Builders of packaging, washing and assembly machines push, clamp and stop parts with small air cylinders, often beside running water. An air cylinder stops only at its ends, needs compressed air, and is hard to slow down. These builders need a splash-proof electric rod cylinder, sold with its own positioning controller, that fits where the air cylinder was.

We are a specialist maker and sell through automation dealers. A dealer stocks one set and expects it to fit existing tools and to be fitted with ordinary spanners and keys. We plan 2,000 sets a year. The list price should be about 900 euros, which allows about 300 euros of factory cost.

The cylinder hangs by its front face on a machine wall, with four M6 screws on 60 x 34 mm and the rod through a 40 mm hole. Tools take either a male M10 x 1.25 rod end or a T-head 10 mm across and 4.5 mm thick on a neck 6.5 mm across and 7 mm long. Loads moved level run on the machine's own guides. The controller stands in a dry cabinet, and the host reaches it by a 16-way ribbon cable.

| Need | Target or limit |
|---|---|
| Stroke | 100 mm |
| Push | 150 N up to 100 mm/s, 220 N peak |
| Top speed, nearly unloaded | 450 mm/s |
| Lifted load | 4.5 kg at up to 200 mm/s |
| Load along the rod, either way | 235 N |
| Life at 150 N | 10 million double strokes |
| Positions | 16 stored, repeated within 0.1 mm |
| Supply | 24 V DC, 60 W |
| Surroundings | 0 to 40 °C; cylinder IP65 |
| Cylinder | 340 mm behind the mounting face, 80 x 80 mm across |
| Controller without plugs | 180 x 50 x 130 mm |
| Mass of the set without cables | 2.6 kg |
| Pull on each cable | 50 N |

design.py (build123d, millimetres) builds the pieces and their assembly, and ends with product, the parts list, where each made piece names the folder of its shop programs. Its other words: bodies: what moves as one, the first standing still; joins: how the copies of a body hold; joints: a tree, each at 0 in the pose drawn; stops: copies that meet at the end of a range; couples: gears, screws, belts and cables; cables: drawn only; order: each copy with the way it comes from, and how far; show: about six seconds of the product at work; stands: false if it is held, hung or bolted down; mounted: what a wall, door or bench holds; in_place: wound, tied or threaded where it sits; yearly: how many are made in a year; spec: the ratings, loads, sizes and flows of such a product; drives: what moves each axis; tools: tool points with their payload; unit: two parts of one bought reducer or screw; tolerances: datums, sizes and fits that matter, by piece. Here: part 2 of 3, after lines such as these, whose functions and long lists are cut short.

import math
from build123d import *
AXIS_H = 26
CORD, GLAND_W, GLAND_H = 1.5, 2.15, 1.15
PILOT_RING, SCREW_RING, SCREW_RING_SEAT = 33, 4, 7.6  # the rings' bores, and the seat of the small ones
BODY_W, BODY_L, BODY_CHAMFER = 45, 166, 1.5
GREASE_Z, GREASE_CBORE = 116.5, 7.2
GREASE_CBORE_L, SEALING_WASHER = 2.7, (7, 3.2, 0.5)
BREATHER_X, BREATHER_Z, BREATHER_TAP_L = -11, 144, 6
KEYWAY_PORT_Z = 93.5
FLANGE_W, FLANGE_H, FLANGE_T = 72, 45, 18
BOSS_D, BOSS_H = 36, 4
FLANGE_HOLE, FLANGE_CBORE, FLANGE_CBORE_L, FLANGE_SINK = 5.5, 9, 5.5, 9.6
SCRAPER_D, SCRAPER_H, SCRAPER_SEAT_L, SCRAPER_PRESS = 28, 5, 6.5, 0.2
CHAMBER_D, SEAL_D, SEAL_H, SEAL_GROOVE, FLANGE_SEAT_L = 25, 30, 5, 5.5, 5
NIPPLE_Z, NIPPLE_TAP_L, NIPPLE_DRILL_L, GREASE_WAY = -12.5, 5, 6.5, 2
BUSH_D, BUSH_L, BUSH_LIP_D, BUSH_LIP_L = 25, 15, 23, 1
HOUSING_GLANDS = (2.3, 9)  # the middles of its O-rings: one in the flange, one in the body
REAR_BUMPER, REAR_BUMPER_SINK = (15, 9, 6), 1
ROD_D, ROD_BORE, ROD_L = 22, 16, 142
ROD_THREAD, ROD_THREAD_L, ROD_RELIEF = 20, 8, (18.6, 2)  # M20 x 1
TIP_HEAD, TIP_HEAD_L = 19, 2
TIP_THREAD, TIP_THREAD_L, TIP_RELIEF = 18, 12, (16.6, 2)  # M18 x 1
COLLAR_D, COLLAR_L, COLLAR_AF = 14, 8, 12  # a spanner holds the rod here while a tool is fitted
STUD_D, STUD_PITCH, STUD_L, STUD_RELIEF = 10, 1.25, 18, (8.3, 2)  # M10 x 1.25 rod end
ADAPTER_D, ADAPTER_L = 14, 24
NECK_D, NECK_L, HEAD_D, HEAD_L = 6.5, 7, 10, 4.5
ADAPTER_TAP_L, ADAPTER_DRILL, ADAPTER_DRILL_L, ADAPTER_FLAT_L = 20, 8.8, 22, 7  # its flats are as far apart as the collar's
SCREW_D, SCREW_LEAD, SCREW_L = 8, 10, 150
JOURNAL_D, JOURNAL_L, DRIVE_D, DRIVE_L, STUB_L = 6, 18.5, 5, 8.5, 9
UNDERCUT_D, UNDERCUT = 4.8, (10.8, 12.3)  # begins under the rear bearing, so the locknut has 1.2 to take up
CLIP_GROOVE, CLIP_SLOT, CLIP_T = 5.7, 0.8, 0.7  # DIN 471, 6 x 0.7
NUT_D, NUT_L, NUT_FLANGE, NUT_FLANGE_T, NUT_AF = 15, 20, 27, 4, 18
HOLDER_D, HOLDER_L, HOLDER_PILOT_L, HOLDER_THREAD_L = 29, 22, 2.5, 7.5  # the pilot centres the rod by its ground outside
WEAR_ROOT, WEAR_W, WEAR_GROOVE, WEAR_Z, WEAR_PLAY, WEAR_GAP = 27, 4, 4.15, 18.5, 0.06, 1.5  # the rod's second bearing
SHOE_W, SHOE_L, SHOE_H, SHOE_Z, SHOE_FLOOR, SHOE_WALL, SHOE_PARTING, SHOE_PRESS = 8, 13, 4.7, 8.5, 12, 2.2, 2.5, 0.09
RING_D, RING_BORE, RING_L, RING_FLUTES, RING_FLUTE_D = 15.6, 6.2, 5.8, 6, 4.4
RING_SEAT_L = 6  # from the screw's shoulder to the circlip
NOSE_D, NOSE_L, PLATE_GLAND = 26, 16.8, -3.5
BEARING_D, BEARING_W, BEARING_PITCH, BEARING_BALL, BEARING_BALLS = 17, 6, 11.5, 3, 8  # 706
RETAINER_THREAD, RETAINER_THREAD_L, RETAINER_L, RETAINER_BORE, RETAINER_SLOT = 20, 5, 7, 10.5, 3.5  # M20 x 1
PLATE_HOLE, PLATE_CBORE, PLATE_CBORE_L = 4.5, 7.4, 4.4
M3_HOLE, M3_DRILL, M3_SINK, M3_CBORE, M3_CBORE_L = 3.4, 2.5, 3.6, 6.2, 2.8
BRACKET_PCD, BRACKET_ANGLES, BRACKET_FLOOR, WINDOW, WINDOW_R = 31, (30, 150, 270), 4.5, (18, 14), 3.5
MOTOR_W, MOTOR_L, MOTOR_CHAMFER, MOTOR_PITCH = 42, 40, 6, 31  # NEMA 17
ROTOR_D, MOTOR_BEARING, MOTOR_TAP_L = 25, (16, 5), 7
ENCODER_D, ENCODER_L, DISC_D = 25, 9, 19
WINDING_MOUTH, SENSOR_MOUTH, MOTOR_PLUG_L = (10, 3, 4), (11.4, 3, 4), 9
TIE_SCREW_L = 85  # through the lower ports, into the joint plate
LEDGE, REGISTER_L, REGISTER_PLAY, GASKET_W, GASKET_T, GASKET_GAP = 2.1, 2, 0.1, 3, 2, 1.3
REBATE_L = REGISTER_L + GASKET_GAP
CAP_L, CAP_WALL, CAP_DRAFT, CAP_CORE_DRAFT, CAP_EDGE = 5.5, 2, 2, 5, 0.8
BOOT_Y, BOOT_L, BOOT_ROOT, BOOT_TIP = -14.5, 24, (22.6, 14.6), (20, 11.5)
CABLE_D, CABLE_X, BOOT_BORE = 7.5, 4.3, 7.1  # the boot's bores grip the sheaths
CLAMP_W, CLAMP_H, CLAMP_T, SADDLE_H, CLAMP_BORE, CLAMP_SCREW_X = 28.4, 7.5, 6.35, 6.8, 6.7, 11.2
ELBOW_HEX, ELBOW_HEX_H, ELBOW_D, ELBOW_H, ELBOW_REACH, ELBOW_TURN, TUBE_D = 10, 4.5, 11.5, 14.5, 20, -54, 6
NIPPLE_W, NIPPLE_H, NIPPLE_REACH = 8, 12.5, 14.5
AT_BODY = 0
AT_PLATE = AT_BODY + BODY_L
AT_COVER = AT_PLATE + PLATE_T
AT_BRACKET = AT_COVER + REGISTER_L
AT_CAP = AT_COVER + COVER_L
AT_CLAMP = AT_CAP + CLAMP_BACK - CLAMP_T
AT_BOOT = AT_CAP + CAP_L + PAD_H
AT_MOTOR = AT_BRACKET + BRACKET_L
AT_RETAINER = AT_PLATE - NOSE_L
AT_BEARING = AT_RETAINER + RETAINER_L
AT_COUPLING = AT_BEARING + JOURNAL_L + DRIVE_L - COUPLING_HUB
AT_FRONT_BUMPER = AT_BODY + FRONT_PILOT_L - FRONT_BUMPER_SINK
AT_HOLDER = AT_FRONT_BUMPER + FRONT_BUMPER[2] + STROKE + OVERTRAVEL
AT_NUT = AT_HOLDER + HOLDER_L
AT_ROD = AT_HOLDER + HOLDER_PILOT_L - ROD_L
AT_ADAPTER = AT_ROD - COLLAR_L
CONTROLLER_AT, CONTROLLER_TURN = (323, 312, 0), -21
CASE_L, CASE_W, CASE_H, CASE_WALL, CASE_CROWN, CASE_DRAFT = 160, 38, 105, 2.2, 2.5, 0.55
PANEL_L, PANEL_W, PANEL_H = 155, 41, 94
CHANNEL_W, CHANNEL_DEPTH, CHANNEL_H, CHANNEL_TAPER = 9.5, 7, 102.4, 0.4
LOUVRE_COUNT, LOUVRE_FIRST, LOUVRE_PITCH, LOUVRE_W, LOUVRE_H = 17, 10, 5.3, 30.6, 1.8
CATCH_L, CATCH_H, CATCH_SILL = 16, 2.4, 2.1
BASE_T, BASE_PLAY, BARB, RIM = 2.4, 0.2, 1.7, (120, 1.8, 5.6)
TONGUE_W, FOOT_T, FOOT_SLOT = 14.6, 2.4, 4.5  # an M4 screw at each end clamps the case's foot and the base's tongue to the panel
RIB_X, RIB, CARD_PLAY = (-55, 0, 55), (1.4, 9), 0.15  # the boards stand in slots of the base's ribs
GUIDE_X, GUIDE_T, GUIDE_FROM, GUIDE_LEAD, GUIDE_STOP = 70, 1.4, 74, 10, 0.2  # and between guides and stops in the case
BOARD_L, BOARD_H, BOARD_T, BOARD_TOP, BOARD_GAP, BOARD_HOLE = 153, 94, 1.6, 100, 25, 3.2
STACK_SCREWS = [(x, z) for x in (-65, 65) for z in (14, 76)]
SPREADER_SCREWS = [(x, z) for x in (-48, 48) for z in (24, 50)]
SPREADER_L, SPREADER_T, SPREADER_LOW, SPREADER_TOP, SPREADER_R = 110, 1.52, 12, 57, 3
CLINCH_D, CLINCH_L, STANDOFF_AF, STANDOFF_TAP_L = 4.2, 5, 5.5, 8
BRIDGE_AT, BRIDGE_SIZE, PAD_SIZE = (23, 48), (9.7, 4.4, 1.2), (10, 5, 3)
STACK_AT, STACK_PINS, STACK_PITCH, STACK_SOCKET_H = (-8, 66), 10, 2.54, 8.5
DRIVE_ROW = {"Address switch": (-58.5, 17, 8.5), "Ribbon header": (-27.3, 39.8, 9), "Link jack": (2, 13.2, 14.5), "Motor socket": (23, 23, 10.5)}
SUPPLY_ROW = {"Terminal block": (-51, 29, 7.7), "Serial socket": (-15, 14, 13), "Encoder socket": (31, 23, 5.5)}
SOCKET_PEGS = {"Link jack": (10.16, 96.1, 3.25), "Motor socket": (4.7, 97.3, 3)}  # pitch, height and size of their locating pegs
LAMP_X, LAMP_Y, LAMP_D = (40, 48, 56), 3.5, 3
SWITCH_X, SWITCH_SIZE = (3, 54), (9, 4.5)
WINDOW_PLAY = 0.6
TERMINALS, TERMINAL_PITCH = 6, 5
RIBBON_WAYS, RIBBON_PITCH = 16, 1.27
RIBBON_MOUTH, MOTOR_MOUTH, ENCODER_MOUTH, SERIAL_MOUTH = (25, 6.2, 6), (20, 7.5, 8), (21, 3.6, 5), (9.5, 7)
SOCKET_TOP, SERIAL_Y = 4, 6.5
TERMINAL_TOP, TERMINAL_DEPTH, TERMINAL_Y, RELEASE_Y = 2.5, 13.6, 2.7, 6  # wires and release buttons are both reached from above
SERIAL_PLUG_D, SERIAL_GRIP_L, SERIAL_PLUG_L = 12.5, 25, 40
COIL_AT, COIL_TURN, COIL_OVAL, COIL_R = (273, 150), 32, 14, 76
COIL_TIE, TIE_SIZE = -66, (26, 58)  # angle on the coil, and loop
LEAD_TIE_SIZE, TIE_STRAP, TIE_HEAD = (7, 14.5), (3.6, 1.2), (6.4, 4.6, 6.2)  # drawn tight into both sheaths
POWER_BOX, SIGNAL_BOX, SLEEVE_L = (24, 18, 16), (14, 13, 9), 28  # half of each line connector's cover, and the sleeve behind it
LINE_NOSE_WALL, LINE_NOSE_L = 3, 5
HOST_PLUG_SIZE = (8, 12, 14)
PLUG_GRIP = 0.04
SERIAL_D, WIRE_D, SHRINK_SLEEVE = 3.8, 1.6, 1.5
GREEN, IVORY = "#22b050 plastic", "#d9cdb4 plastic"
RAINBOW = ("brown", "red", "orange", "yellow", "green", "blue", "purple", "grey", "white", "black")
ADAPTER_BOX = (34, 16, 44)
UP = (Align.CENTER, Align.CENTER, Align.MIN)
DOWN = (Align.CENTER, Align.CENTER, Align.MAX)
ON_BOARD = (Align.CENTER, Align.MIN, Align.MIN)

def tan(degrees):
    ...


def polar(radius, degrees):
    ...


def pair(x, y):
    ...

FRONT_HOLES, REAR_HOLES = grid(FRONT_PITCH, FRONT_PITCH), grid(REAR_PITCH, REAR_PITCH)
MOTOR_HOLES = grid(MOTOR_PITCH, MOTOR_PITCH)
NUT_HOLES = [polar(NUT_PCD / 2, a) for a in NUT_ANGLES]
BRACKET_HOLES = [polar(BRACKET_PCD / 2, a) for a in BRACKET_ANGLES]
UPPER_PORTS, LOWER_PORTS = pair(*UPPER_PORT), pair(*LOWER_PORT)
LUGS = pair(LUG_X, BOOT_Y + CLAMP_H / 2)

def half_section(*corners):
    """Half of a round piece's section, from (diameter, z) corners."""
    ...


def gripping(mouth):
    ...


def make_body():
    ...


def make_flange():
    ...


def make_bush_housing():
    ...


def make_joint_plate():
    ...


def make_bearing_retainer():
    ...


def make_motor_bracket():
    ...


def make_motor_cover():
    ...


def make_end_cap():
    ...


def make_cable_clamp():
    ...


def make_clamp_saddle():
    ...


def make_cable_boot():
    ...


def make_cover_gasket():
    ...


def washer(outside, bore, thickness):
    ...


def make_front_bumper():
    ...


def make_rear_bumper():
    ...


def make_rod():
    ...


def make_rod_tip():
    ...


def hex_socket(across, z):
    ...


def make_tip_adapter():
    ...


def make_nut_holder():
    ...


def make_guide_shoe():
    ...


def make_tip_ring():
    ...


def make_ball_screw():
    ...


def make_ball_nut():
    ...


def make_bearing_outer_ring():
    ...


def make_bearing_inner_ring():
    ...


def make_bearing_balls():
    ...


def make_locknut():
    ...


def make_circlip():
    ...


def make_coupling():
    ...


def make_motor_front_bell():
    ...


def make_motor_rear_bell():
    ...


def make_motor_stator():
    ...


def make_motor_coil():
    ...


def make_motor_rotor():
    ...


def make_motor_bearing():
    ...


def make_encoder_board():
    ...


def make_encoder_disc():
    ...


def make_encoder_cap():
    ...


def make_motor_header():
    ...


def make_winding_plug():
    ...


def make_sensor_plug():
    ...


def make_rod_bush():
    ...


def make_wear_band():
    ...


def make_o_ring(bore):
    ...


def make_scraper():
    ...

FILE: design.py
def make_rod_seal():
    inner, outer, middle = ROD_D - 0.8, SEAL_D + 0.6, (ROD_D + SEAL_D) / 2
    with BuildPart() as seal:
        revolve(half_section((middle, 2.3), (middle - 1.6, 0), (ROD_D + 0.4, 0), (inner, 0.9), (ROD_D + 0.4, 3), (ROD_D + 0.4, SEAL_H), (SEAL_D - 0.3, SEAL_H), (SEAL_D - 0.3, 3), (outer, 0.9),
                             (SEAL_D - 0.6, 0), (middle + 1.6, 0)), axis=Axis.Z)
    return seal.part


def make_grease_nipple():
    mid = 6
    with BuildPart() as nipple:
        with Locations((0, 0, mid - 0.5)):
            Box(NIPPLE_W, NIPPLE_W, NIPPLE_W)
            Sphere(0.7 * NIPPLE_W, mode=Mode.INTERSECT)
        Cylinder(NIPPLE_W / 2 - 0.2, 1.6, align=UP)
        Cylinder(5 / 2, 3.5, align=DOWN)
        with BuildSketch(Plane.XY.offset(NIPPLE_H)):
            RegularPolygon(3.5, 6, major_radius=False)
        extrude(amount=-3.1)
        with Locations(Location((0, 0, NIPPLE_H), (0, 0, 70))):
            Box(9, 1, 1.1, align=DOWN, mode=Mode.SUBTRACT)
        with BuildSketch(Plane.YZ.offset(NIPPLE_W / 2 - 0.2)):
            with Locations((0, mid)):
                RegularPolygon(3.5, 6, major_radius=False)
        extrude(amount=3.4)
        with BuildSketch(Plane.XZ):
            Polygon((7, mid), (NIPPLE_REACH, mid), (NIPPLE_REACH, mid + 1.6), (NIPPLE_REACH - 2.5, mid + 2.3), (NIPPLE_REACH - 2.5, mid + 1.7), (9, mid + 1.7), (9, mid + 2.6), (7, mid + 2.6), align=None)
        revolve(axis=Axis((0, 0, mid), (1, 0, 0)))
        with Locations(Location((-1.2, 0, mid), (0, 90, 0))):
            Cylinder(1.1, 2 * NIPPLE_REACH, align=UP, mode=Mode.SUBTRACT)
        with Locations((0, 0, mid)):
            Cylinder(0.9, 2 * mid, align=DOWN, mode=Mode.SUBTRACT)
    return nipple.part


def make_elbow_stud():
    with BuildPart() as stud:
        with BuildSketch():
            RegularPolygon(ELBOW_HEX / 2, 6, major_radius=False)
        extrude(amount=ELBOW_HEX_H)
        Cylinder(6 / 2, 4, align=DOWN)
        Cylinder(2.5, ELBOW_HEX_H + 4, align=UP)
        Hole(1.5)
    return stud.part


def make_elbow_body():
    neck = ELBOW_D - 2.5
    with BuildPart() as body:
        with Locations((0, 0, ELBOW_HEX_H)):
            Cylinder(ELBOW_HEX / 2, 4, align=UP)
            Cylinder(neck / 2 - 0.1, ELBOW_H - ELBOW_HEX_H + 2, align=UP)
        with Locations(Location((0, 0, ELBOW_H), (0, 90, 0))):
            with Locations((0, 0, -neck / 2)):
                Cylinder(neck / 2, ELBOW_REACH / 2, align=UP)
            with Locations((0, 0, ELBOW_REACH)):  # release collar
                Cone(ELBOW_D / 2 - 0.25, ELBOW_D / 2 - 0.5, 1.2, align=DOWN)
                Cylinder(TUBE_D / 2 + 1, 4, align=DOWN)
            with Locations((0, 0, 5)):
                Cylinder(ELBOW_D / 2, ELBOW_REACH - 8, align=UP)
                Cylinder(TUBE_D / 2 + 0.1, ELBOW_REACH, align=UP, mode=Mode.SUBTRACT)
            with Locations((0, 0, -1.8)):
                Cylinder(1.8, ELBOW_REACH, align=UP, mode=Mode.SUBTRACT)
        with Locations((0, 0, ELBOW_HEX_H)):
            Cylinder(2.5, 4, align=UP, mode=Mode.SUBTRACT)
            Cylinder(1.5, ELBOW_H - ELBOW_HEX_H, align=UP, mode=Mode.SUBTRACT)
    return body.part


def make_elbow_guide():
    return washer(ELBOW_D - 0.6, TUBE_D + 2, 1)


def make_cap_screw(d, length):
    """ISO 4762."""
    head, key = {3: (5.5, 2.5), 4: (7, 3), 5: (8.5, 4)}[d]
    with BuildPart() as screw:
        revolve(half_section((0, -length), (0.76 * d, -length), (d, 0.12 * d - length), (d, 0), (head, 0), (head, 0.9 * d), (0.9 * head, d), (0, d)), axis=Axis.Z)
        extrude(hex_socket(key, d), amount=-0.55 * d, mode=Mode.SUBTRACT)
    return screw.part


def make_pan_screw(length, d=3, head=5.6, point=0.36):
    """ISO 7045."""
    with BuildPart() as screw:
        revolve(half_section((0, -length), (d - 2 * point, -length), (d, point - length), (d, 0), (head, 0), (head, 1.1), (head - 0.8, 1.9), (3.2, 2.4), (0, 2.4)), axis=Axis.Z)
        with BuildSketch(Plane.XY.offset(2.4)):
            Rectangle(3, 0.7)
            Rectangle(0.7, 3)
        extrude(amount=-1.4, mode=Mode.SUBTRACT)
    return screw.part


def make_sealing_washer():
    return washer(*SEALING_WASHER)


def make_set_screw():
    """ISO 4026, M3 x 3."""
    with BuildPart() as screw:
        revolve(half_section((0, -3), (2.3, -3), (3, -2.64), (3, 0), (0, 0)), axis=Axis.Z)
        extrude(hex_socket(1.5, 0), amount=-1.2, mode=Mode.SUBTRACT)
    return screw.part


# ---------------------------------------------------------------- the controller

def lean(z):
    return z * tan(CASE_DRAFT)


def case_block(wall):
    """The case's outside, or with a wall the room inside it."""
    half = CASE_W / 2 - lean(CASE_H)
    radius = (half**2 + CASE_CROWN**2) / (2 * CASE_CROWN)
    with BuildPart() as block:
        with BuildSketch():
            RectangleRounded(CASE_L - 2 * wall, CASE_W - 2 * wall, 0.8)
        extrude(amount=CASE_H + 1, taper=CASE_DRAFT)
        with BuildSketch(Plane.YZ):
            with Locations((0, CASE_H - radius)):
                Circle(radius - wall)
            with Locations((0, -1)):
                Rectangle(2 * CASE_W, CASE_H - 10, align=(Align.CENTER, Align.MIN))
        extrude(amount=CASE_L, both=True, mode=Mode.INTERSECT)
        with BuildSketch():  # the raised side panels
            Rectangle(PANEL_L - 2 * wall, PANEL_W - 2 * wall)
        top = extrude(amount=PANEL_H - 0.4 * wall - 1, taper=CASE_DRAFT, mode=Mode.PRIVATE)
        add(top)
        extrude(top.faces().sort_by(Axis.Z)[-1], amount=1.6, taper=45)
    return block.part


def channel(side, wall=0):
    """The groove up an end, which lets a screwdriver reach the mounting screw; with a wall, its housing."""
    sections = []
    for z in (0 if wall else BASE_T + FOOT_T, CHANNEL_H + wall / 2):
        mouth, half = CASE_L / 2 - lean(z), CHANNEL_W / 2 + lean(z) + wall
        floor, outer = mouth - CHANNEL_DEPTH - wall, mouth + (-1 if wall else 1)
        with BuildSketch(Plane.XY.offset(z)) as section:
            Polygon(*[(side * x, side * y) for x, y in ((floor, CHANNEL_TAPER - half), (outer, -half), (outer, half), (floor, half - CHANNEL_TAPER))], align=None)
        sections.append(section.sketch)
    with BuildPart() as groove:
        loft(sections, ruled=True)
    return groove.part


def foot_slots():
    with BuildSketch() as slots:
        with Locations(*pair(CASE_L / 2, 0)):
            SlotCenterToCenter(CHANNEL_DEPTH - 1, FOOT_SLOT)
    return slots.sketch


def card_guide(x, side):
    """A rib on the case's wall that leads a board's upper edge to its stop under the roof."""
    face = BOARD_GAP / 2 + BOARD_T + CARD_PLAY
    sections = []
    for z, y in ((GUIDE_FROM, PANEL_W / 2 - CASE_WALL), (GUIDE_FROM + GUIDE_LEAD, face + lean(BOARD_TOP - GUIDE_FROM - GUIDE_LEAD)), (CASE_H, face - lean(CASE_H - BOARD_TOP))):
        with BuildSketch(Plane.XY.offset(z)) as section:
            with Locations((x, side * (y + PANEL_W / 2) / 2)):
                Rectangle(GUIDE_T - 2 * lean(BOARD_TOP - z), PANEL_W / 2 - y)
        sections.append(section.sketch)
    with BuildPart() as guide:
        loft(sections, ruled=True)
        with Locations((x, side * (BOARD_GAP + BOARD_T) / 2, BOARD_TOP + GUIDE_STOP)):
            Box(GUIDE_T, 2 * BOARD_T, CASE_H - BOARD_TOP, align=UP)
    return guide.part


def louvres():
    with BuildSketch(Plane.XZ) as slots:
        for side in (1, -1):
            for k in range(LOUVRE_COUNT):
                z = LOUVRE_FIRST + k * LOUVRE_PITCH
                outer = CASE_L / 2 - lean(z) + 0.5
                inner, wide, narrow = outer - CHANNEL_DEPTH, LOUVRE_H / 2 + 0.1, LOUVRE_H / 2 - 0.1
                Polygon(*[(side * x, z + side * h) for x, h in ((inner, -narrow), (outer, -wide), (outer, wide), (inner, narrow))], align=None)
    return slots.sketch


def case_windows():
    face = BOARD_GAP / 2
    with BuildSketch(Plane.XY.offset(BOARD_TOP + 0.5)) as windows:
        for way, row in ((1, DRIVE_ROW), (-1, SUPPLY_ROW)):
            for x, length, height in row.values():
                with Locations((x, way * (height / 2 - face))):
                    RectangleRounded(length + 2 * WINDOW_PLAY, height + 2 * WINDOW_PLAY, 0.4)
        with Locations(*[(x, face - SWITCH_SIZE[1] / 2) for x in SWITCH_X]):
            RectangleRounded(*[size + 2 * WINDOW_PLAY for size in SWITCH_SIZE], 0.4)
        with Locations(*[(x, LAMP_Y - face) for x in LAMP_X]):
            Circle(LAMP_D / 2 + WINDOW_PLAY)
    return windows.sketch


def case_room():
    """All that the mould's core keeps free."""
    with BuildPart() as room:
        add(case_block(CASE_WALL))
        add([channel(side, CASE_WALL) for side in (1, -1)], mode=Mode.SUBTRACT)
        add([card_guide(x, side) for x in (GUIDE_X, -GUIDE_X) for side in (1, -1)], mode=Mode.SUBTRACT)
        Box(CASE_L + 2, TONGUE_W + 2 * BASE_PLAY, BASE_T, align=UP)
    return room.part


def make_controller_case():
    with BuildPart() as case:
        add(case_block(0))
        add(case_room(), mode=Mode.SUBTRACT)
        add([channel(side) for side in (1, -1)], mode=Mode.SUBTRACT)
        extrude(foot_slots(), amount=BASE_T + FOOT_T, mode=Mode.SUBTRACT)
        extrude(louvres(), amount=LOUVRE_W / 2, both=True, mode=Mode.SUBTRACT)
        extrude(case_windows(), amount=CASE_H - BOARD_TOP, mode=Mode.SUBTRACT)
        with Locations((0, 0, CATCH_SILL)):
            Box(CATCH_L, PANEL_W, CATCH_H, align=UP, mode=Mode.SUBTRACT)
    return case.part


def base_outline():
    inset = 2 * (CASE_WALL + BASE_PLAY)
    with BuildSketch() as outline:
        Rectangle(PANEL_L - inset, PANEL_W - inset)
        RectangleRounded(CASE_L - inset, CASE_W - inset, 1)
        Rectangle(CASE_L, TONGUE_W)
        add(foot_slots(), mode=Mode.SUBTRACT)
    return outline.sketch


def make_controller_base():
    edge = PANEL_W / 2 - CASE_WALL - BASE_PLAY
    slot, floor = BOARD_T / 2 + CARD_PLAY, BOARD_TOP - BOARD_H
    rims = [(0, side * (edge - RIM[1] / 2)) for side in (1, -1)]
    with BuildPart() as base:
        extrude(base_outline(), amount=BASE_T)
        with BuildSketch(Plane.XY.offset(BASE_T)):
            with Locations(*rims):
                Rectangle(*RIM[:2])
        extrude(amount=RIM[2] - BASE_T, taper=1.5)
        with BuildSketch(Plane.YZ):  # barbs, with a lead-in for the case
            for side in (1, -1):
                corners = [(edge - 0.5, BASE_T), (edge + BARB, BASE_T), (edge + BARB, BASE_T + 0.3), (edge - 0.5, BASE_T + 2.8)]
                Polygon(*[(side * y, z) for y, z in corners[::side]], align=None)
        extrude(amount=CATCH_L / 2 - 1, both=True)
        with BuildSketch(Plane.XY.offset(BASE_T)):
            with Locations(*[(x, 0) for x in RIB_X]):
                Rectangle(RIB[0], 2 * edge - RIM[1])
        extrude(amount=RIB[1] - BASE_T, taper=1)
        with BuildSketch(Plane.YZ):  # slots for the boards, with a lead-in
            with Locations(*pair((BOARD_GAP + BOARD_T) / 2, 0)):
                Polygon((-slot, floor), (slot, floor), (slot + 0.03, floor + 1.5), (slot + 1, RIB[1]), (-slot - 1, RIB[1]), (-slot - 0.03, floor + 1.5), align=None)
        extrude(amount=CASE_L / 2, both=True, mode=Mode.SUBTRACT)
    return base.part


def spreader_outline():
    """Its y is the height over the controller's foot."""
    with BuildSketch() as outline:
        with Locations((0, (SPREADER_LOW + SPREADER_TOP) / 2)):
            RectangleRounded(SPREADER_L, SPREADER_TOP - SPREADER_LOW, SPREADER_R)
    return outline.sketch


def make_heat_spreader():
    with BuildPart() as spreader:
        extrude(spreader_outline(), amount=SPREADER_T)
        with Locations(*SPREADER_SCREWS):
            Hole(CLINCH_D / 2)
    return spreader.part


def bare_board(holes):
    """A board's y is the height over the controller's foot."""
    with BuildPart() as board:
        with Locations((0, BOARD_TOP - BOARD_H / 2)):
            Box(BOARD_L, BOARD_H, BOARD_T, align=UP)
        with Locations(*holes):
            Hole(BOARD_HOLE / 2)
    return board.part


def make_drive_board():
    with BuildPart() as board:
        add(bare_board(STACK_SCREWS + SPREADER_SCREWS))
        for name, (pitch, y, d) in SOCKET_PEGS.items():
            with Locations((-DRIVE_ROW[name][0], y)), GridLocations(pitch, 1, 2, 1):
                Hole(d / 2)
    return board.part


def make_supply_board():
    return bare_board(STACK_SCREWS)


def make_clinch_standoff():
    return washer(CLINCH_D, 3, CLINCH_L)


def make_board_standoff():
    with BuildPart() as standoff:
        Cylinder(0.59 * STANDOFF_AF, BOARD_GAP, align=UP)
        chamfer(standoff.edges().filter_by(GeomType.CIRCLE), 0.08 * STANDOFF_AF)
        with BuildSketch():
            RegularPolygon(STANDOFF_AF / 2, 6, major_radius=False, rotation=30)
        extrude(amount=BOARD_GAP, mode=Mode.INTERSECT)
        with Locations((0, 0, 0), (0, 0, BOARD_GAP - STANDOFF_TAP_L)):
            Cylinder(3 / 2, STANDOFF_TAP_L, align=UP, mode=Mode.SUBTRACT)
    return standoff.part


def block(size):
    with BuildPart() as part:
        Box(*size, align=UP)
    return part.part


def make_bridge_driver():
    return block(BRIDGE_SIZE)


def make_thermal_pad():
    return block(PAD_SIZE)


def make_stack_header():
    with BuildPart() as header:
        Box(STACK_PINS * STACK_PITCH, 2 * STACK_PITCH, STACK_PITCH, align=UP)
        with Locations((0, 0, BOARD_GAP - STACK_SOCKET_H)):
            Box(STACK_PINS * STACK_PITCH, 2 * STACK_PITCH, STACK_PITCH, align=DOWN)
        with GridLocations(STACK_PITCH, STACK_PITCH, STACK_PINS, 2):
            Box(0.64, 0.64, BOARD_GAP - 3, align=UP)
    return header.part


def make_stack_socket():
    with BuildPart() as socket:
        Box(STACK_PINS * STACK_PITCH, 2 * STACK_PITCH, STACK_SOCKET_H, align=UP)
        with Locations((0, 0, 2)), GridLocations(STACK_PITCH, STACK_PITCH, STACK_PINS, 2):
            Box(0.64, 0.64, STACK_SOCKET_H, align=UP, mode=Mode.SUBTRACT)
    return socket.part


# Sockets and switches are drawn from their board's upper edge, with y away from the board, as housings without their pins

def socket_body(length, height, low, top, mouth=None):
    """A housing from low to top, with a mouth (length, height, depth) for its plug."""
    with BuildPart() as body:
        with Locations((0, 0, low)):
            Box(length, height, top - low, align=ON_BOARD)
        if mouth:
            with Locations((0, height / 2, top)):
                Box(*mouth, align=DOWN, mode=Mode.SUBTRACT)
    return body.part


def make_ribbon_header():
    _, length, height = DRIVE_ROW["Ribbon header"]
    with BuildPart() as header:
        add(socket_body(length, height, -13, SOCKET_TOP, RIBBON_MOUTH))
        with BuildSketch(Plane.XZ.offset(-height / 2)):  # the latches
            for side in (1, -1):
                inner, outer = RIBBON_MOUTH[0] / 2 + 0.2, length / 2 - 2
                Polygon(*[(side * x, z) for x, z in ((inner, SOCKET_TOP), (outer, SOCKET_TOP), (outer - 1, 12), (outer, 18), (outer - 1.5, 18), (inner, 14))[::side]], align=None)
        extrude(amount=3, both=True)
    return header.part


def make_ribbon_plug():
    with BuildPart() as plug:
        Box(*gripping(RIBBON_MOUTH)[:2], 16, align=UP)
        with Locations((0, 0, 12.5)):  # the ribbon lies under the strain relief
            Box(RIBBON_WAYS * RIBBON_PITCH + 0.6, RIBBON_MOUTH[1] / 2, 1.6, align=(Align.CENTER, Align.MAX, Align.CENTER), mode=Mode.SUBTRACT)
    return plug.part


def make_link_jack():
    _, length, height = DRIVE_ROW["Link jack"]
    with BuildPart() as jack:
        add(socket_body(length, height, -14, SOCKET_TOP))
        with BuildSketch(Plane.XY.offset(SOCKET_TOP)):  # RJ12
            with Locations((0, 5.2)):
                Rectangle(9.9, 6.9)
            with Locations((0, 9.4)):
                Rectangle(6.2, 1.8)
            with Locations((0, 11)):
                Rectangle(4, 2)
        extrude(amount=-12, mode=Mode.SUBTRACT)
    return jack.part


def make_motor_socket():
    return socket_body(*DRIVE_ROW["Motor socket"][1:], -10, SOCKET_TOP, MOTOR_MOUTH)


def make_motor_plug():
    _, length, height = DRIVE_ROW["Motor socket"]
    with BuildPart() as plug:
        Box(*gripping(MOTOR_MOUTH), align=DOWN)
        Box(length, height, 8, align=UP)
        with Locations((0, 0, 8)):
            with GridLocations(3, 4, 4, 2):  # contact cavities
                Box(2.2, 3, 3, align=DOWN, mode=Mode.SUBTRACT)
            with Locations(*pair(length / 2 - 2.7, 0)):  # room behind the latches
                Box(3, height - 3, 6, align=DOWN, mode=Mode.SUBTRACT)
    return plug.part


def make_encoder_socket():
    return socket_body(*SUPPLY_ROW["Encoder socket"][1:], -6, SOCKET_TOP - 1, ENCODER_MOUTH)


def make_encoder_plug():
    with BuildPart() as plug:
        Box(*gripping(ENCODER_MOUTH), align=DOWN)
        Box(ENCODER_MOUTH[0] + 1.2, ENCODER_MOUTH[1] + 0.8, 2, align=UP)
    return plug.part


def make_serial_socket():
    with BuildPart() as socket:
        add(socket_body(*SUPPLY_ROW["Serial socket"][1:], -11, SOCKET_TOP))
        with Locations((0, SERIAL_Y, SOCKET_TOP)):  # mini-DIN
            Cylinder(SERIAL_MOUTH[0] / 2, SERIAL_MOUTH[1], align=DOWN, mode=Mode.SUBTRACT)
    return socket.part


def make_serial_plug():
    d, shell = SERIAL_PLUG_D, SERIAL_MOUTH[0] + PLUG_GRIP
    with BuildPart() as plug:
        revolve(half_section((0, -SERIAL_MOUTH[1]), (shell, -SERIAL_MOUTH[1]), (shell, 0), (d, 0), (d, SERIAL_GRIP_L - 1), (d - 2, SERIAL_GRIP_L), (d - 5, SERIAL_PLUG_L), (0, SERIAL_PLUG_L)), axis=Axis.Z)
        for z, root in ((15, d - 1.2), (18, d - 1.2), (21, d - 1.2), (27.5, d - 5.5), (31.5, d - 6.2), (35.5, d - 7)):
            with Locations((0, 0, z)):
                add(washer(d + 1, root, 1.3), mode=Mode.SUBTRACT)
    return plug.part


def make_terminal_block():
    _, length, height = SUPPLY_ROW["Terminal block"]
    with BuildPart() as terminal:
        add(socket_body(length, height, TERMINAL_TOP - TERMINAL_DEPTH, TERMINAL_TOP))
        with Locations((0, TERMINAL_Y, TERMINAL_TOP)), GridLocations(TERMINAL_PITCH, 1, TERMINALS, 1):
            Hole(1.3, 6)
            with Locations((0, RELEASE_Y - TERMINAL_Y, 0)):  # release buttons
                Box(2.6, 1.8, 0.6, align=DOWN, mode=Mode.SUBTRACT)
    return terminal.part


def make_address_switch():
    _, length, height = DRIVE_ROW["Address switch"]
    with BuildPart() as switch:
        add(socket_body(length, height, -11, 0))
        with Locations((0, height / 2, 0)), GridLocations(2.54, 1, 6, 1):
            Box(1.4, 2, 2, align=UP)
    return switch.part


def make_slide_switch():
    with BuildPart() as switch:
        add(socket_body(*SWITCH_SIZE, -6, 1))
        with Locations((1.2, SWITCH_SIZE[1] / 2, 1)):
            Box(2, 2, 2.2, align=UP)
    return switch.part


def make_status_lamp():
    with BuildPart() as lamp:
        add(socket_body(4.6, LAMP_Y + 2.3, -6, 0.5))
        with Locations((0, LAMP_Y, 0.5)):
            Cylinder(LAMP_D / 2, 3.2, align=UP)
        fillet(lamp.faces().sort_by(Axis.Z)[-1].edges(), LAMP_D / 2 - 0.3)
    return lamp.part


# ---------------------------------------------------------------- places

def on_axis(station, x=0, y=0):
    return Location(Plane((station, x, AXIS_H + y), x_dir=(0, 1, 0), z_dir=(1, 0, 0)))


def facing_front(station, x=0, y=0):
    return on_axis(station, x, y) * Rot(0, 180, 0)


def on_top(station, x=0, sunk=0, turn=0):
    return Location((station, x, AXIS_H + BODY_W / 2 - sunk), (0, 0, turn))


CONTROLLER = Location(CONTROLLER_AT, (0, 0, CONTROLLER_TURN))


def on_board(way, x=0, z=0, lift=0):
    """On the parts side of the drive board (way 1) or the supply board (way -1), z away from it."""
    return CONTROLLER * Location(Plane((x, way * (lift - BOARD_GAP / 2), z), x_dir=(-way, 0, 0), z_dir=(0, way, 0)))


def at_edge(way, x, y=0, z=0):
    return CONTROLLER * Location((x, way * (y - BOARD_GAP / 2), BOARD_TOP + z), (0, 0, 90 - 90 * way))


def in_socket(name, z):
    way, row = (1, DRIVE_ROW) if name in DRIVE_ROW else (-1, SUPPLY_ROW)
    return at_edge(way, row[name][0], row[name][2] / 2, z)


ELBOW = on_top(AT_BODY + BREATHER_Z, BREATHER_X, turn=ELBOW_TURN)
MOTOR, ENCODER = on_axis(AT_MOTOR), on_axis(AT_MOTOR + MOTOR_L)
BEARINGS = [on_axis(AT_BEARING + k * BEARING_W) for k in range(2)]


# ---------------------------------------------------------------- cables

def spot(place, x=0, y=0, z=0):
    return (place * Pos(x, y, z)).position


def heading(origin, way):
    """A place whose z runs along way, and whose x is level."""
    return Location(Plane(origin, x_dir=Vector(0, 0, 1).cross(Vector(way)), z_dir=way))


def lay(d, finish, points, first=None, last=None):
    """A cable that runs smoothly through the points."""
    points = [Vector(p) for p in points]
    chords = [(b - a).normalized() for a, b in zip(points, points[1:])]
    ways = [Vector(first or chords[0]), *[a + b for a, b in zip(chords, chords[1:])], Vector(last or chords[-1])]
    return {"d": d, "finish": finish, "through": [["frame", [round(v, 2) for v in p], [round(v, 3) for v in w.normalized()]] for p, w in zip(points, ways)]}


def on_coil(angle, out, z):
    """A point of the coil: out from its middle ring, which the tie draws together."""
    near = math.exp(-(((angle - COIL_TIE + 180) % 360 - 180) / 55) ** 2)
    r = COIL_R + out * (1 - 0.5 * near)
    x, y = polar(1, angle)
    return spot(Location((*COIL_AT, 0), (0, 0, COIL_TURN)), (r + COIL_OVAL) * x, (r - COIL_OVAL) * y, z + near * (9 - 0.2 * z))


def coiled(*stations, step=45):
    """Points of a spiral through (angle, out, z) stations."""
    points = []
    for a, b in zip(stations, stations[1:]):
        count = round((b[0] - a[0]) / step)
        points += [on_coil(*[u + (v - u) * k / count for u, v in zip(a, b)]) for k in range(count)]
    return points + [on_coil(*stations[-1])]


def line_cover(box):
    """Half of a plug pair in its vinyl cover, with the cable's end toward -z."""
    end = -box[2] - SLEEVE_L
    with BuildPart() as cover:
        Box(*box, align=DOWN)
        fillet(cover.edges().group_by(Axis.Z)[0] + cover.edges().filter_by(Axis.Z), 1.5)
        with BuildSketch(Plane.XY.offset(-box[2])):
            RectangleRounded(box[0] - 3.4, box[1] - 3.4, 3.5)
        with BuildSketch(Plane.XY.offset(end)):
            RectangleRounded(CABLE_D + 2, CABLE_D + 2, 4.5)
        loft(ruled=True)
        with Locations((0, 0, end)):
            Cylinder(CABLE_D / 2, SLEEVE_L, align=UP, mode=Mode.SUBTRACT)
    return cover.part


def line_nose(box):
    return box[0] - 2 * LINE_NOSE_WALL, box[1] - 2 * LINE_NOSE_WALL, LINE_NOSE_L


def make_line_plug(box):
    with BuildPart() as plug:
        add(line_cover(box))
        Box(*gripping(line_nose(box)), align=UP)
    return plug.part


def make_line_socket(box):
    with BuildPart() as socket:
        add(line_cover(box))
        Box(*line_nose(box), align=DOWN, mode=Mode.SUBTRACT)
    return socket.part


def cable_tie(narrow, long, strap, head):
    width, thickness = strap
    with BuildPart() as tie:
        with BuildSketch():
            SlotOverall(long + 2 * thickness, narrow + 2 * thickness, rotation=90)
            SlotOverall(long, narrow, rotation=90, mode=Mode.SUBTRACT)
        extrude(amount=width / 2, both=True)
        with Locations((0, long / 2 + 0.2, 0)):
            Box(*head, align=(Align.CENTER, Align.MIN, Align.CENTER))
    return tie.part


def make_lead_tie():
    return cable_tie(*LEAD_TIE_SIZE, TIE_STRAP, TIE_HEAD)


def make_host_plug():
    with BuildPart() as plug:
        Box(*HOST_PLUG_SIZE, align=UP)
        with Locations((0, 0, HOST_PLUG_SIZE[2])), GridLocations(3, 2.6, 2, 4):
            Box(1.6, 1.6, 5, align=DOWN, mode=Mode.SUBTRACT)
    return plug.part


def make_serial_adapter():
    with BuildPart() as adapter:
        Box(*ADAPTER_BOX, align=UP)
        fillet(adapter.edges(), 2)
        with Locations((0, 0, ADAPTER_BOX[2])):  # 9-pin D-sub
            Box(17, 8.3, 6, align=UP)
        Cylinder(SERIAL_D / 2, 4, align=UP, mode=Mode.SUBTRACT)
    return adapter.part


MOTOR_LINE, ENCODER_LINE = heading((222, 146, 52), (-0.4, -1, -0.1)), heading((234, 146, 26), (-0.45, -1, 0.1))
GREEN_TIE = heading(on_coil(COIL_TIE, 0, 28), on_coil(COIL_TIE + 1, 0, 28) - on_coil(COIL_TIE - 1, 0, 28))
WHITE_TIE = heading((388.5, 208.5, 59), (0.45, 0.8, 0.4)) * Rot(0, 0, 142)
SERIAL_TIE, RIBBON_TIE = CONTROLLER * heading((-16, 30, 135), (0.5, 0.9, 0)), CONTROLLER * heading((-59, -55, 13), (1, 0.2, 0))
HOST_PLUG = heading(spot(CONTROLLER, -46, -60, 30), (0.1, -0.5, 0.85))
SERIAL_ADAPTER = heading(spot(CONTROLLER, -4, 50, ADAPTER_BOX[1] / 2), (*polar(1, CONTROLLER_TURN), 0))
MOTOR_PLUG, ENCODER_PLUG = in_socket("Motor socket", SOCKET_TOP), in_socket("Encoder socket", SOCKET_TOP - 1)
RIBBON_PLUG, SERIAL_PLUG = in_socket("Ribbon header", SOCKET_TOP - RIBBON_MOUTH[2]), in_socket("Serial socket", SOCKET_TOP)
WINDING_PLUG, SENSOR_PLUG = MOTOR * Pos(0, MOTOR_W / 2 + 3, MOTOR_L - 5), ENCODER * Pos(0, ENCODER_D / 2 + 2.25, 2)
MOTOR_BREAKOUT, ENCODER_BREAKOUT = spot(CONTROLLER, 31, -9, 128), spot(CONTROLLER, 44, 8, 120)
CLAMP, SHEATH_END = on_axis(AT_CLAMP, 0, BOOT_Y), AT_CLAMP - 1.2


def into(connector, box):
    return [spot(connector, z=-box[2] - along) for along in (SLEEVE_L, SLEEVE_L / 2, 0)]


def out_of(connector, box):
    return [spot(connector, z=box[2] + along) for along in (0, SLEEVE_L / 2, SLEEVE_L)]


def coil_tie():
    narrow, long = TIE_SIZE
    loop = [spot(GREEN_TIE, x * 1.15, y + math.copysign((long - narrow) / 2, y) * min(1, abs(y) / 6)) for x, y in (polar(narrow / 2, a) for a in range(90, 451, 30))]
    head = loop[0] + (0, 0, 1)
    return [lay(2.6, GREEN, loop), lay(5.4, GREEN, [head - (2, 2, 0), head + (2, 2, 1)]), lay(2.2, GREEN, [head, head + (9, 3, 6), head + (19, 11, 12), head + (30, 15, 13)])]


def small_tie(place, wide, high, finish):
    loop = [spot(place, wide * x, high * y) for x, y in (polar(0.5, a) for a in range(0, 361, 45))]
    return [lay(2, finish, loop), lay(4, finish, [spot(place, wide / 2 + 1, y) for y in (-2, 2)])]


def sleeved(cable):
    """The cable, and the shrink sleeve at the end of its sheath."""
    return [cable, {**cable, "d": cable["d"] + SHRINK_SLEEVE, "through": cable["through"][-2:]}]


def pigtail(x, *onward):
    """From inside the boot, round to the left and under the coil."""
    z, mouth, radius = AXIS_H + BOOT_Y, AT_BOOT + BOOT_L + 3, 30 - x
    bend = [(mouth + radius * math.sin(math.radians(a)), x + radius * (1 - math.cos(math.radians(a))), z - a / 15) for a in (30, 60, 90)]
    return lay(CABLE_D, "black rubber", [(SHEATH_END, x, z), (AT_BOOT, x, z), (mouth - 4, x, z), (mouth, x, z), *bend, (mouth + radius - 3, 62, 4), *onward])


def terminal(k, z=0):
    return spot(at_edge(-1, SUPPLY_ROW["Terminal block"][0]), ((TERMINALS - 1) / 2 - k) * TERMINAL_PITCH, TERMINAL_Y, TERMINAL_TOP + z)

def sleeve(k):
    return [terminal(k, 9) + (-2, 1, 0), terminal(k, 26) + (-10, 4, 0)]


def supply_wire(k, finish):
    """One wire of the twisted pair, from terminal k."""
    course = [Vector(260, 346, 136), Vector(249, 344, 139), Vector(241, 322, 137), Vector(235, 294, 126), Vector(234, 262, 108)]
    twist = []
    for a, b in zip(course, course[1:]):
        twist += [spot(heading(a + (b - a) * n / 4, b - a), *polar(WIRE_D / 2 + 0.1, 90 * n + 180 * k)) for n in range(4)]
    return lay(WIRE_D, finish, [terminal(k, -5), terminal(k, 1), *sleeve(k), *twist[:4:2], *twist[4:], course[-1] + (k * WIRE_D, 0, 0)])


def ribbon_core(k):
    """From the plug down the controller's side, into a loose hank: points with the way across the ribbon."""
    x = DRIVE_ROW["Ribbon header"][0]
    course = [((x, -9, 110.5), (1, 0, 0)), ((x, -13, 110.5), (1, 0, 0)), ((x, -28, 110), (0.9, 0, 0)), ((x + 2, -45, 98), (0.8, 0, 0)), ((x + 10, -49, 70), (0.8, 0, 0)), ((x + 18, -42, 40), (0.6, -0.3, 0.2)),
              ((x + 12, -36, 18), (0.2, -0.6, 0)), ((x - 12, -42, 14), (0, -0.5, 0.3)), ((x - 32, -53, 18), (0, -0.4, 0.4)), ((x - 66, -56, 24), (0, -0.5, 0.6)), ((x - 90, -70, 16), (0.3, 0, 0.8)),
              ((x - 74, -84, 11), (0, 0.3, 0.7)), ((x - 34, -62, 10), (0, 0.2, 0.5)), ((x - 24, -34, 24), (0.7, 0, 0.2)), ((x - 46, -26, 40), (0.1, 0.3, 0.6)), ((x - 56, -42, 26), (0.5, -0.2, 0.2)), ((x - 30, -50, 6), (0, -0.6, 0.1)), ((x + 2, -48, 4), (0, -0.6, 0)), ((x + 14, -55, 13), (0.2, -0.4, 0)),
              ((x - 4, -55, 17), (0.1, -0.4, 0)), ((x - 18, -56, 22), (0.25, -0.1, 0)), ((x - 19, -60, 30), (0.25, 0, 0))]
    aside = ((RIBBON_WAYS - 1) / 2 - k) * RIBBON_PITCH
    return lay(1.2, f"{RAINBOW[k % 10]} plastic", [spot(CONTROLLER, *(Vector(p) + Vector(across) * aside)) for p, across in course])


def serial_lead():
    """Over the back of the controller, three hanging turns, and on to the adapter."""
    x = SUPPLY_ROW["Serial socket"][0]
    turns = []
    for a in range(45, 3 * 360 + 180, 45):
        drop, swing = polar(1, a)
        drop = (50 - a / 160) * (1 - drop)
        out = (26 - a / 200) * swing + 0.45 * drop
        turns.append(spot(CONTROLLER, x + 4 - a / 150 + (0.6 - a / 2600) * out, 28 + a / 300 + 0.87 * out, 137 - a / 400 - drop))
    return lay(SERIAL_D, IVORY, [spot(SERIAL_PLUG, z=SERIAL_PLUG_L), spot(CONTROLLER, x, 10, 152), spot(CONTROLLER, x, 20, 153), spot(CONTROLLER, x + 2, 29, 141), *turns,
                                 spot(CONTROLLER, x - 20, 44, 36), spot(SERIAL_ADAPTER, 0, 3, -22), spot(SERIAL_ADAPTER, z=-6), spot(SERIAL_ADAPTER, z=4)], first=(0, 0, 1))


def inner_wire(d, finish, side, plug, k):
    """From a cable's sheath round the encoder, and in a loop over the motor to its plug. It is long enough to be plugged in with the cover drawn back."""
    rear, end = AT_MOTOR + MOTOR_L, spot(plug, -side * k, 0, MOTOR_PLUG_L)
    course = [(rear + 5.8, 8 - k / 2, -16 - k), *[(rear + 5.5, *polar(ENCODER_D / 2 + 5 + k, angle)) for angle in (-35, 0, 35)], (rear + 4, 11.5 + k, 19.5), (rear - 2, 11.5 + k, 22.4), (rear - 14, 11.5 + k, 22.2),
              (rear - 28, 11.5 + k, 22), (rear - 31.5, 11 + k, 25.2), (rear - 28, 10.5 + k, 28.4), (rear - 14, 10.5 + k, 28.4), (rear + 2, 10.5 + k, 28.4), (rear + 11 + k, 9.5 + k, 27)]
    turn = (end.X + 4.5 + k / 2, end.Y + side * (4 + 2 * k), end.Z + (AXIS_H + 26 - end.Z) / 2)
    return lay(d, finish, [(SHEATH_END, side * CABLE_X, AXIS_H + BOOT_Y - k), *[spot(on_axis(z), side * x, y) for z, x, y in course], turn, end], first=(-1, 0, -0.3), last=(-1, 0, 0))


def plug_wire(d, finish, start, plug, x, y, z):
    return lay(d, finish, [start, spot(plug, x, y, z + 6), spot(plug, x, y, z)], first=spot(CONTROLLER, -1, 0, -0.7) - spot(CONTROLLER), last=(0, 0, -1))


if __name__ == "__main__":
    cover_gasket, shoe, coil, motor_bearing = make_cover_gasket(), make_guide_shoe(), make_motor_coil(), make_motor_bearing()
    pilot_ring, screw_ring = make_o_ring(PILOT_RING), make_o_ring(SCREW_RING)
    outer_ring, inner_ring, balls = make_bearing_outer_ring(), make_bearing_inner_ring(), make_bearing_balls()
    flange_screw, body_screw, drive_screw, motor_screw = make_cap_screw(5, 25), make_cap_screw(4, 16), make_cap_screw(3, 10), make_cap_screw(3, 45)
    cover_screw, tie_screw, board_screw, set_screw = make_pan_screw(12), make_pan_screw(TIE_SCREW_L), make_pan_screw(6), make_set_screw()
    clinch, standoff, lamp, switch = make_clinch_standoff(), make_board_standoff(), make_status_lamp(), make_slide_switch()
    assembly = Compound(children=[
        on_axis(AT_BODY) * make_body(),  # Body-1
        on_axis(0) * make_flange(),  # Flange-1
        *[on_axis(z - FLANGE_SEAT_L) * pilot_ring for z in HOUSING_GLANDS],  # Pilot O-ring
        on_axis(AT_PLATE + PLATE_GLAND) * pilot_ring,  # Pilot O-ring-3
        *[on_axis(AT_PLATE + GLAND_H / 2, x, y) * screw_ring for x, y in REAR_HOLES],  # Screw O-ring
        *[facing_front(FLANGE_CBORE_L - FLANGE_T, x, y) * flange_screw for x, y in FRONT_HOLES],  # Flange screw
        on_axis(SCRAPER_SEAT_L - SCRAPER_H - FLANGE_T - BOSS_H) * make_scraper(),  # Scraper-1
        on_axis(-FLANGE_SEAT_L - SEAL_H) * make_rod_seal(),  # Rod seal-1
        on_axis(-FLANGE_SEAT_L) * make_bush_housing(),  # Bush housing-1
        on_axis(BUSH_LIP_L - FLANGE_SEAT_L) * make_rod_bush(),  # Rod bush-1
        on_axis(AT_FRONT_BUMPER) * make_front_bumper(),  # Front bumper-1
        on_top(NIPPLE_Z) * make_grease_nipple(),  # Grease nipple-1
        on_top(AT_BODY + GREASE_Z, sunk=GREASE_CBORE_L) * make_sealing_washer(),  # Sealing washer-1
        on_top(AT_BODY + GREASE_Z, sunk=GREASE_CBORE_L - SEALING_WASHER[2]) * make_pan_screw(4),  # Grease port screw-1
        *[Location((AT_BODY + KEYWAY_PORT_Z, side * BODY_W / 2, AXIS_H), (-90 * side, 0, 0)) * set_screw for side in (1, -1)],  # Keyway port screw
        ELBOW * make_elbow_stud(),  # Breather stud-1
        ELBOW * make_elbow_body(),  # Breather elbow-1
        ELBOW * Location((ELBOW_REACH - 3, 0, ELBOW_H), (0, 90, 0)) * make_elbow_guide(),  # Breather guide-1
        on_axis(AT_ROD) * make_rod(),  # Rod-1
        on_axis(AT_ROD) * make_rod_tip(),  # Rod tip-1
        on_axis(AT_ADAPTER) * make_tip_adapter(),  # Tip adapter-1
        on_axis(AT_HOLDER) * make_nut_holder(),  # Nut holder-1
        *[Location((AT_HOLDER + SHOE_Z, side * SHOE_FLOOR, AXIS_H), (-90 * side, 0, 0)) * shoe for side in (1, -1)],  # Guide shoe
        on_axis(AT_HOLDER + WEAR_Z - WEAR_W / 2) * make_wear_band(),  # Wear band-1
        on_axis(AT_NUT) * make_ball_nut(),  # Ball nut-1
        *[on_axis(AT_NUT + NUT_FLANGE_T, x, y) * drive_screw for x, y in NUT_HOLES],  # Holder screw
        on_axis(AT_BEARING) * make_ball_screw(),  # Ball screw-1
        on_axis(AT_BEARING - SCREW_L - RING_L) * make_tip_ring(),  # Tip ring-1
        on_axis(AT_BEARING - SCREW_L - RING_SEAT_L - CLIP_T) * make_circlip(),  # Circlip-1
        on_axis(AT_PLATE) * make_joint_plate(),  # Joint plate-1
        *[on_axis(AT_BRACKET - PLATE_CBORE_L, x, y) * body_screw for x, y in REAR_HOLES],  # Body screw
        *[place * outer_ring for place in BEARINGS],  # Bearing outer ring
        *[place * inner_ring for place in BEARINGS],  # Bearing inner ring
        *[place * balls for place in BEARINGS],  # Bearing balls
        on_axis(AT_RETAINER) * make_bearing_retainer(),  # Bearing retainer-1
        on_axis(AT_RETAINER + REAR_BUMPER_SINK - REAR_BUMPER[2]) * make_rear_bumper(),  # Rear bumper-1
        on_axis(AT_BEARING + 2 * BEARING_W) * make_locknut(),  # Locknut-1
        on_axis(AT_BRACKET) * make_motor_bracket(),  # Motor bracket-1
        *[on_axis(AT_BRACKET + BRACKET_FLOOR, x, y) * drive_screw for x, y in BRACKET_HOLES],  # Bracket screw
        on_axis(AT_COUPLING) * make_coupling(),  # Coupling-1
        MOTOR * make_motor_front_bell(),  # Motor front bell-1
        MOTOR * make_motor_stator(),  # Motor stator-1
        *[MOTOR * Rot(0, 0, 22.5 + 45 * k) * coil for k in range(8)],  # Motor coil
        MOTOR * make_motor_rear_bell(),  # Motor rear bell-1
        MOTOR * make_motor_header(),  # Motor header-1
        *[MOTOR * Pos(0, 0, z) * motor_bearing for z in (0.5, MOTOR_L - 0.5 - MOTOR_BEARING[1])],  # Motor bearing
        MOTOR * make_motor_rotor(),  # Motor rotor-1
        ENCODER * make_encoder_board(),  # Encoder reader-1
        ENCODER * make_encoder_disc(),  # Encoder disc-1
        ENCODER * make_encoder_cap(),  # Encoder cap-1
        *[on_axis(AT_MOTOR + MOTOR_L, x, y) * motor_screw for x, y in MOTOR_HOLES],  # Motor screw
        WINDING_PLUG * make_winding_plug(),  # Winding plug-1
        SENSOR_PLUG * make_sensor_plug(),  # Sensor plug-1
        *[on_axis(z) * cover_gasket for z in (AT_COVER + REBATE_L - GASKET_T, AT_CAP - REBATE_L)],  # Cover gasket
        on_axis(AT_COVER) * make_motor_cover(),  # Motor cover-1
        on_axis(AT_CAP) * make_end_cap(),  # End cap-1
        on_axis(AT_BOOT, 0, BOOT_Y) * make_cable_boot(),  # Cable boot-1
        CLAMP * make_cable_clamp(),  # Cable clamp-1
        CLAMP * make_clamp_saddle(),  # Clamp saddle-1
        *[CLAMP * Location((x, y, CLAMP_T / 2), (-90, 0, 0)) * cover_screw for x, y in pair(CLAMP_SCREW_X, CLAMP_H)],  # Saddle screw
        *[facing_front(AT_CLAMP, x, y) * board_screw for x, y in LUGS],  # Clamp screw
        *[facing_front(AT_PLATE + M3_CBORE_L, x, y) * cover_screw for x, y in UPPER_PORTS],  # Cover screw
        *[on_axis(AT_CAP + CAP_L - M3_CBORE_L, x, y) * cover_screw for x, y in UPPER_PORTS],  # Cover screw
        *[on_axis(AT_CAP + CAP_L - M3_CBORE_L, x, y) * tie_screw for x, y in LOWER_PORTS],  # Long cover screw
        CONTROLLER * make_controller_base(),  # Controller base-1
        CONTROLLER * make_controller_case(),  # Controller case-1
        on_board(1, lift=CLINCH_L - SPREADER_T) * make_heat_spreader(),  # Heat spreader-1
        *[on_board(1, x, z, CLINCH_L) * Rot(180, 0, 0) * clinch for x, z in SPREADER_SCREWS],  # Clinch standoff
        on_board(1, *BRIDGE_AT, CLINCH_L - SPREADER_T - PAD_SIZE[2]) * make_thermal_pad(),  # Thermal pad-1
        on_board(1, lift=-BOARD_T) * make_drive_board(),  # Drive board-1
        on_board(-1, lift=-BOARD_T) * make_supply_board(),  # Supply board-1
        on_board(1, *BRIDGE_AT) * make_bridge_driver(),  # Bridge driver-1
        *[on_board(1, x, z) * standoff for x, z in STACK_SCREWS],  # Board standoff
        *[on_board(1, x, z, -BOARD_T) * Rot(180, 0, 0) * board_screw for x, z in SPREADER_SCREWS + STACK_SCREWS],  # Board screw
        *[on_board(-1, x, z, -BOARD_T) * Rot(180, 0, 0) * board_screw for x, z in STACK_SCREWS],  # Board screw
        on_board(1, *STACK_AT) * make_stack_header(),  # Stack header-1
        on_board(-1, *STACK_AT) * make_stack_socket(),  # Stack socket-1
        at_edge(1, DRIVE_ROW["Address switch"][0]) * make_address_switch(),  # Address switch-1
        at_edge(1, DRIVE_ROW["Ribbon header"][0]) * make_ribbon_header(),  # Ribbon header-1
        at_edge(1, DRIVE_ROW["Link jack"][0]) * make_link_jack(),  # Link jack-1
        at_edge(1, DRIVE_ROW["Motor socket"][0]) * make_motor_socket(),  # Motor socket-1
        *[at_edge(1, x) * lamp for x in LAMP_X],  # Status lamp
        at_edge(-1, SUPPLY_ROW["Terminal block"][0]) * make_terminal_block(),  # Terminal block-1
        at_edge(-1, SUPPLY_ROW["Serial socket"][0]) * make_serial_socket(),  # Serial socket-1
        at_edge(-1, SUPPLY_ROW["Encoder socket"][0]) * make_encoder_socket(),  # Encoder socket-1
        *[at_edge(-1, x) * switch for x in SWITCH_X],  # Slide switch
        RIBBON_PLUG * make_ribbon_plug(),  # Ribbon plug-1
        MOTOR_PLUG * make_motor_plug(),  # Motor plug-1
        ENCODER_PLUG * make_encoder_plug(),  # Encoder plug-1
        SERIAL_PLUG * make_serial_plug(),  # Serial plug-1
        MOTOR_LINE * make_line_plug(POWER_BOX),  # Line plug-1
        MOTOR_LINE * Rot(0, 180, 0) * make_line_socket(POWER_BOX),  # Line socket-1
        ENCODER_LINE * make_line_plug(SIGNAL_BOX),  # Small line plug-1
        ENCODER_LINE * Rot(0, 180, 0) * make_line_socket(SIGNAL_BOX),  # Small line socket-1
        HOST_PLUG * make_host_plug(),  # Host plug-1
        SERIAL_ADAPTER * make_serial_adapter(),  # Serial adapter-1
        WHITE_TIE * make_lead_tie(),  # Lead tie-1
    ])


def copies(name, count):
    return [f"{name}-{k + 1}" for k in range(count)]


def made(folder, material, finish, *threads):
    return {"folder": folder, "material": material, "finish": finish, **({"threads": list(threads)} if threads else {})}


def bought(name, material, finish, grams, *threads, **more):
    return {"bought": name, "material": material, "finish": finish, "grams": grams, **({"threads": list(threads)} if threads else {}), **more}


def thread(male, d, pitch, start, end):
    return {"male": male, "d": d, "pitch": pitch, "from": [0, 0, start], "to": [0, 0, end]}


def put(names, way=None, travel=30):
    return {"put": [names] if isinstance(names, str) else names, **({"from": list(way), "travel": travel} if way else {})}


def group(name, *steps):
    return {"group": name, "steps": list(steps)}


FRONT, REAR, ABOVE, BELOW = (-1, 0, 0), (1, 0, 0), (0, 0, 1), (0, 0, -1)
NEAR, FAR = (*polar(1, CONTROLLER_TURN - 90), 0), (*polar(1, CONTROLLER_TURN + 90), 0)
ANODISED, BEIGE = "anodised aluminium", "#c3bdab plastic"
STEPPER = "NEMA 17 stepper motor 42 x 40, 0.42 N m, 1.7 A, with incremental encoder of 800 counts; ordered with through holes and its shaft cut to 12"
BALL_SCREW = "ball screw and nut 8 x 10, rolled C10, thread 146 long, with shrunk-on thrust collar and ground ends, 1.8 kN"
THRUST_BEARING = "angular contact ball bearing 706, 6 x 17 x 6, 2.0 kN, one of a preloaded pair"
BREATHER = "push-in elbow M6, 6 mm tube, swivelling, with its gasket"
MOTOR_PARTS = ["Motor front bell-1", "Motor stator-1", *copies("Motor coil", 8), "Motor rear bell-1", "Motor header-1", *copies("Motor bearing", 2), "Motor rotor-1", "Encoder reader-1", "Encoder disc-1", "Encoder cap-1"]
DRIVE_BOARD_PARTS = ["Bridge driver-1", "Stack header-1", *[f"{name}-1" for name in DRIVE_ROW], *copies("Status lamp", 3)]
SUPPLY_BOARD_PARTS = ["Stack socket-1", *[f"{name}-1" for name in SUPPLY_ROW], *copies("Slide switch", 2)]
PLUGS = {"Ribbon plug-1": "Ribbon header-1", "Motor plug-1": "Motor socket-1", "Encoder plug-1": "Encoder socket-1", "Serial plug-1": "Serial socket-1"}
LOCKED = {"Body-1": [*copies("Flange screw", 4), *copies("Body screw", 4), *copies("Keyway port screw", 2)], "Nut holder-1": copies("Holder screw", 4),
          "Joint plate-1": [*copies("Bracket screw", 3), *copies("Long cover screw", 2)], "Motor bracket-1": copies("Motor screw", 4), "Motor cover-1": copies("Cover screw", 4),
          "End cap-1": copies("Clamp screw", 2), "Clamp saddle-1": copies("Saddle screw", 2)}
TOOL_POINT = [AT_ADAPTER - ADAPTER_L - NECK_L - HEAD_L, 0, AXIS_H]

product = {
    "name": "Splash-proof electric rod cylinder, 100 mm stroke, with controller",
    "yearly": 2000,
    "pieces": {
        "Body": made("body", "aluminium 6063-T6", ANODISED),
        "Flange": made("flange", "aluminium 6061-T6", ANODISED),
        "Bush housing": made("bush_housing", "aluminium 6061-T6", "aluminium"),
        "Joint plate": made("joint_plate", "aluminium 6061-T6", "grey anodised aluminium", thread(False, RETAINER_THREAD, 1, -NOSE_L, RETAINER_THREAD_L + 1 - NOSE_L)),
        "Bearing retainer": made("bearing_retainer", "free-cutting steel 11SMnPb30", "blackened steel", thread(True, RETAINER_THREAD, 1, 0, RETAINER_THREAD_L)),
        "Motor bracket": made("motor_bracket", "aluminium 6061-T6", "aluminium"),
        "Motor cover": made("motor_cover", "aluminium 6063-T6", ANODISED),
        "End cap": made("end_cap", "aluminium A380", "#b4b8bf paint"),
        "Cable boot": made("cable_boot", "rubber NBR", "black rubber"),
        "Cable clamp": made("cable_clamp", "aluminium 6061-T6", "aluminium"),
        "Clamp saddle": made("clamp_saddle", "aluminium 6061-T6", "aluminium"),
        "Cover gasket": made("cover_gasket", "foam", "black rubber"),
        "Front bumper": made("front_bumper", "rubber NBR", "black rubber"),
        "Rear bumper": made("rear_bumper", "rubber NBR", "black rubber"),
        "Rod": made("rod", "stainless steel 304", "stainless steel", thread(True, ROD_THREAD, 1, ROD_L + ROD_RELIEF[1], ROD_L + ROD_THREAD_L), thread(False, TIP_THREAD, 1, TIP_HEAD_L, TIP_HEAD_L + TIP_THREAD_L)),
        "Rod tip": made("rod_tip", "stainless steel 303", "stainless steel", thread(True, TIP_THREAD, 1, TIP_HEAD_L + TIP_RELIEF[1], TIP_HEAD_L + TIP_THREAD_L), thread(True, STUD_D, STUD_PITCH, -COLLAR_L - STUD_RELIEF[1], -COLLAR_L - STUD_L)),
        "Tip adapter": made("tip_adapter", "stainless steel 303", "stainless steel", thread(False, STUD_D, STUD_PITCH, 0, -ADAPTER_TAP_L)),
        "Nut holder": made("nut_holder", "aluminium 6061-T6", "aluminium", thread(False, ROD_THREAD, 1, HOLDER_PILOT_L, HOLDER_PILOT_L + HOLDER_THREAD_L)),
        "Guide shoe": made("guide_shoe", "acetal (POM)", "white plastic"),
        "Tip ring": made("tip_ring", "acetal (POM)", "white plastic"),
        "Controller case": made("controller_case", "ABS V0", BEIGE),
        "Controller base": made("controller_base", "ABS V0", BEIGE),
        "Heat spreader": made("heat_spreader", "aluminium 5052-H32", "aluminium"),
        "Drive board": made("drive_board", "FR4", "green plastic"),
        "Supply board": made("supply_board", "FR4", "green plastic"),
        "Ball screw": bought(BALL_SCREW, "bearing steel", "bright steel", 62, thread(True, JOURNAL_D, 0.75, UNDERCUT[1], JOURNAL_L)),
        "Ball nut": bought(BALL_SCREW, "bearing steel", "grey steel", 30),
        "Bearing outer ring": bought(THRUST_BEARING, "bearing steel", "ground steel", 3.7),
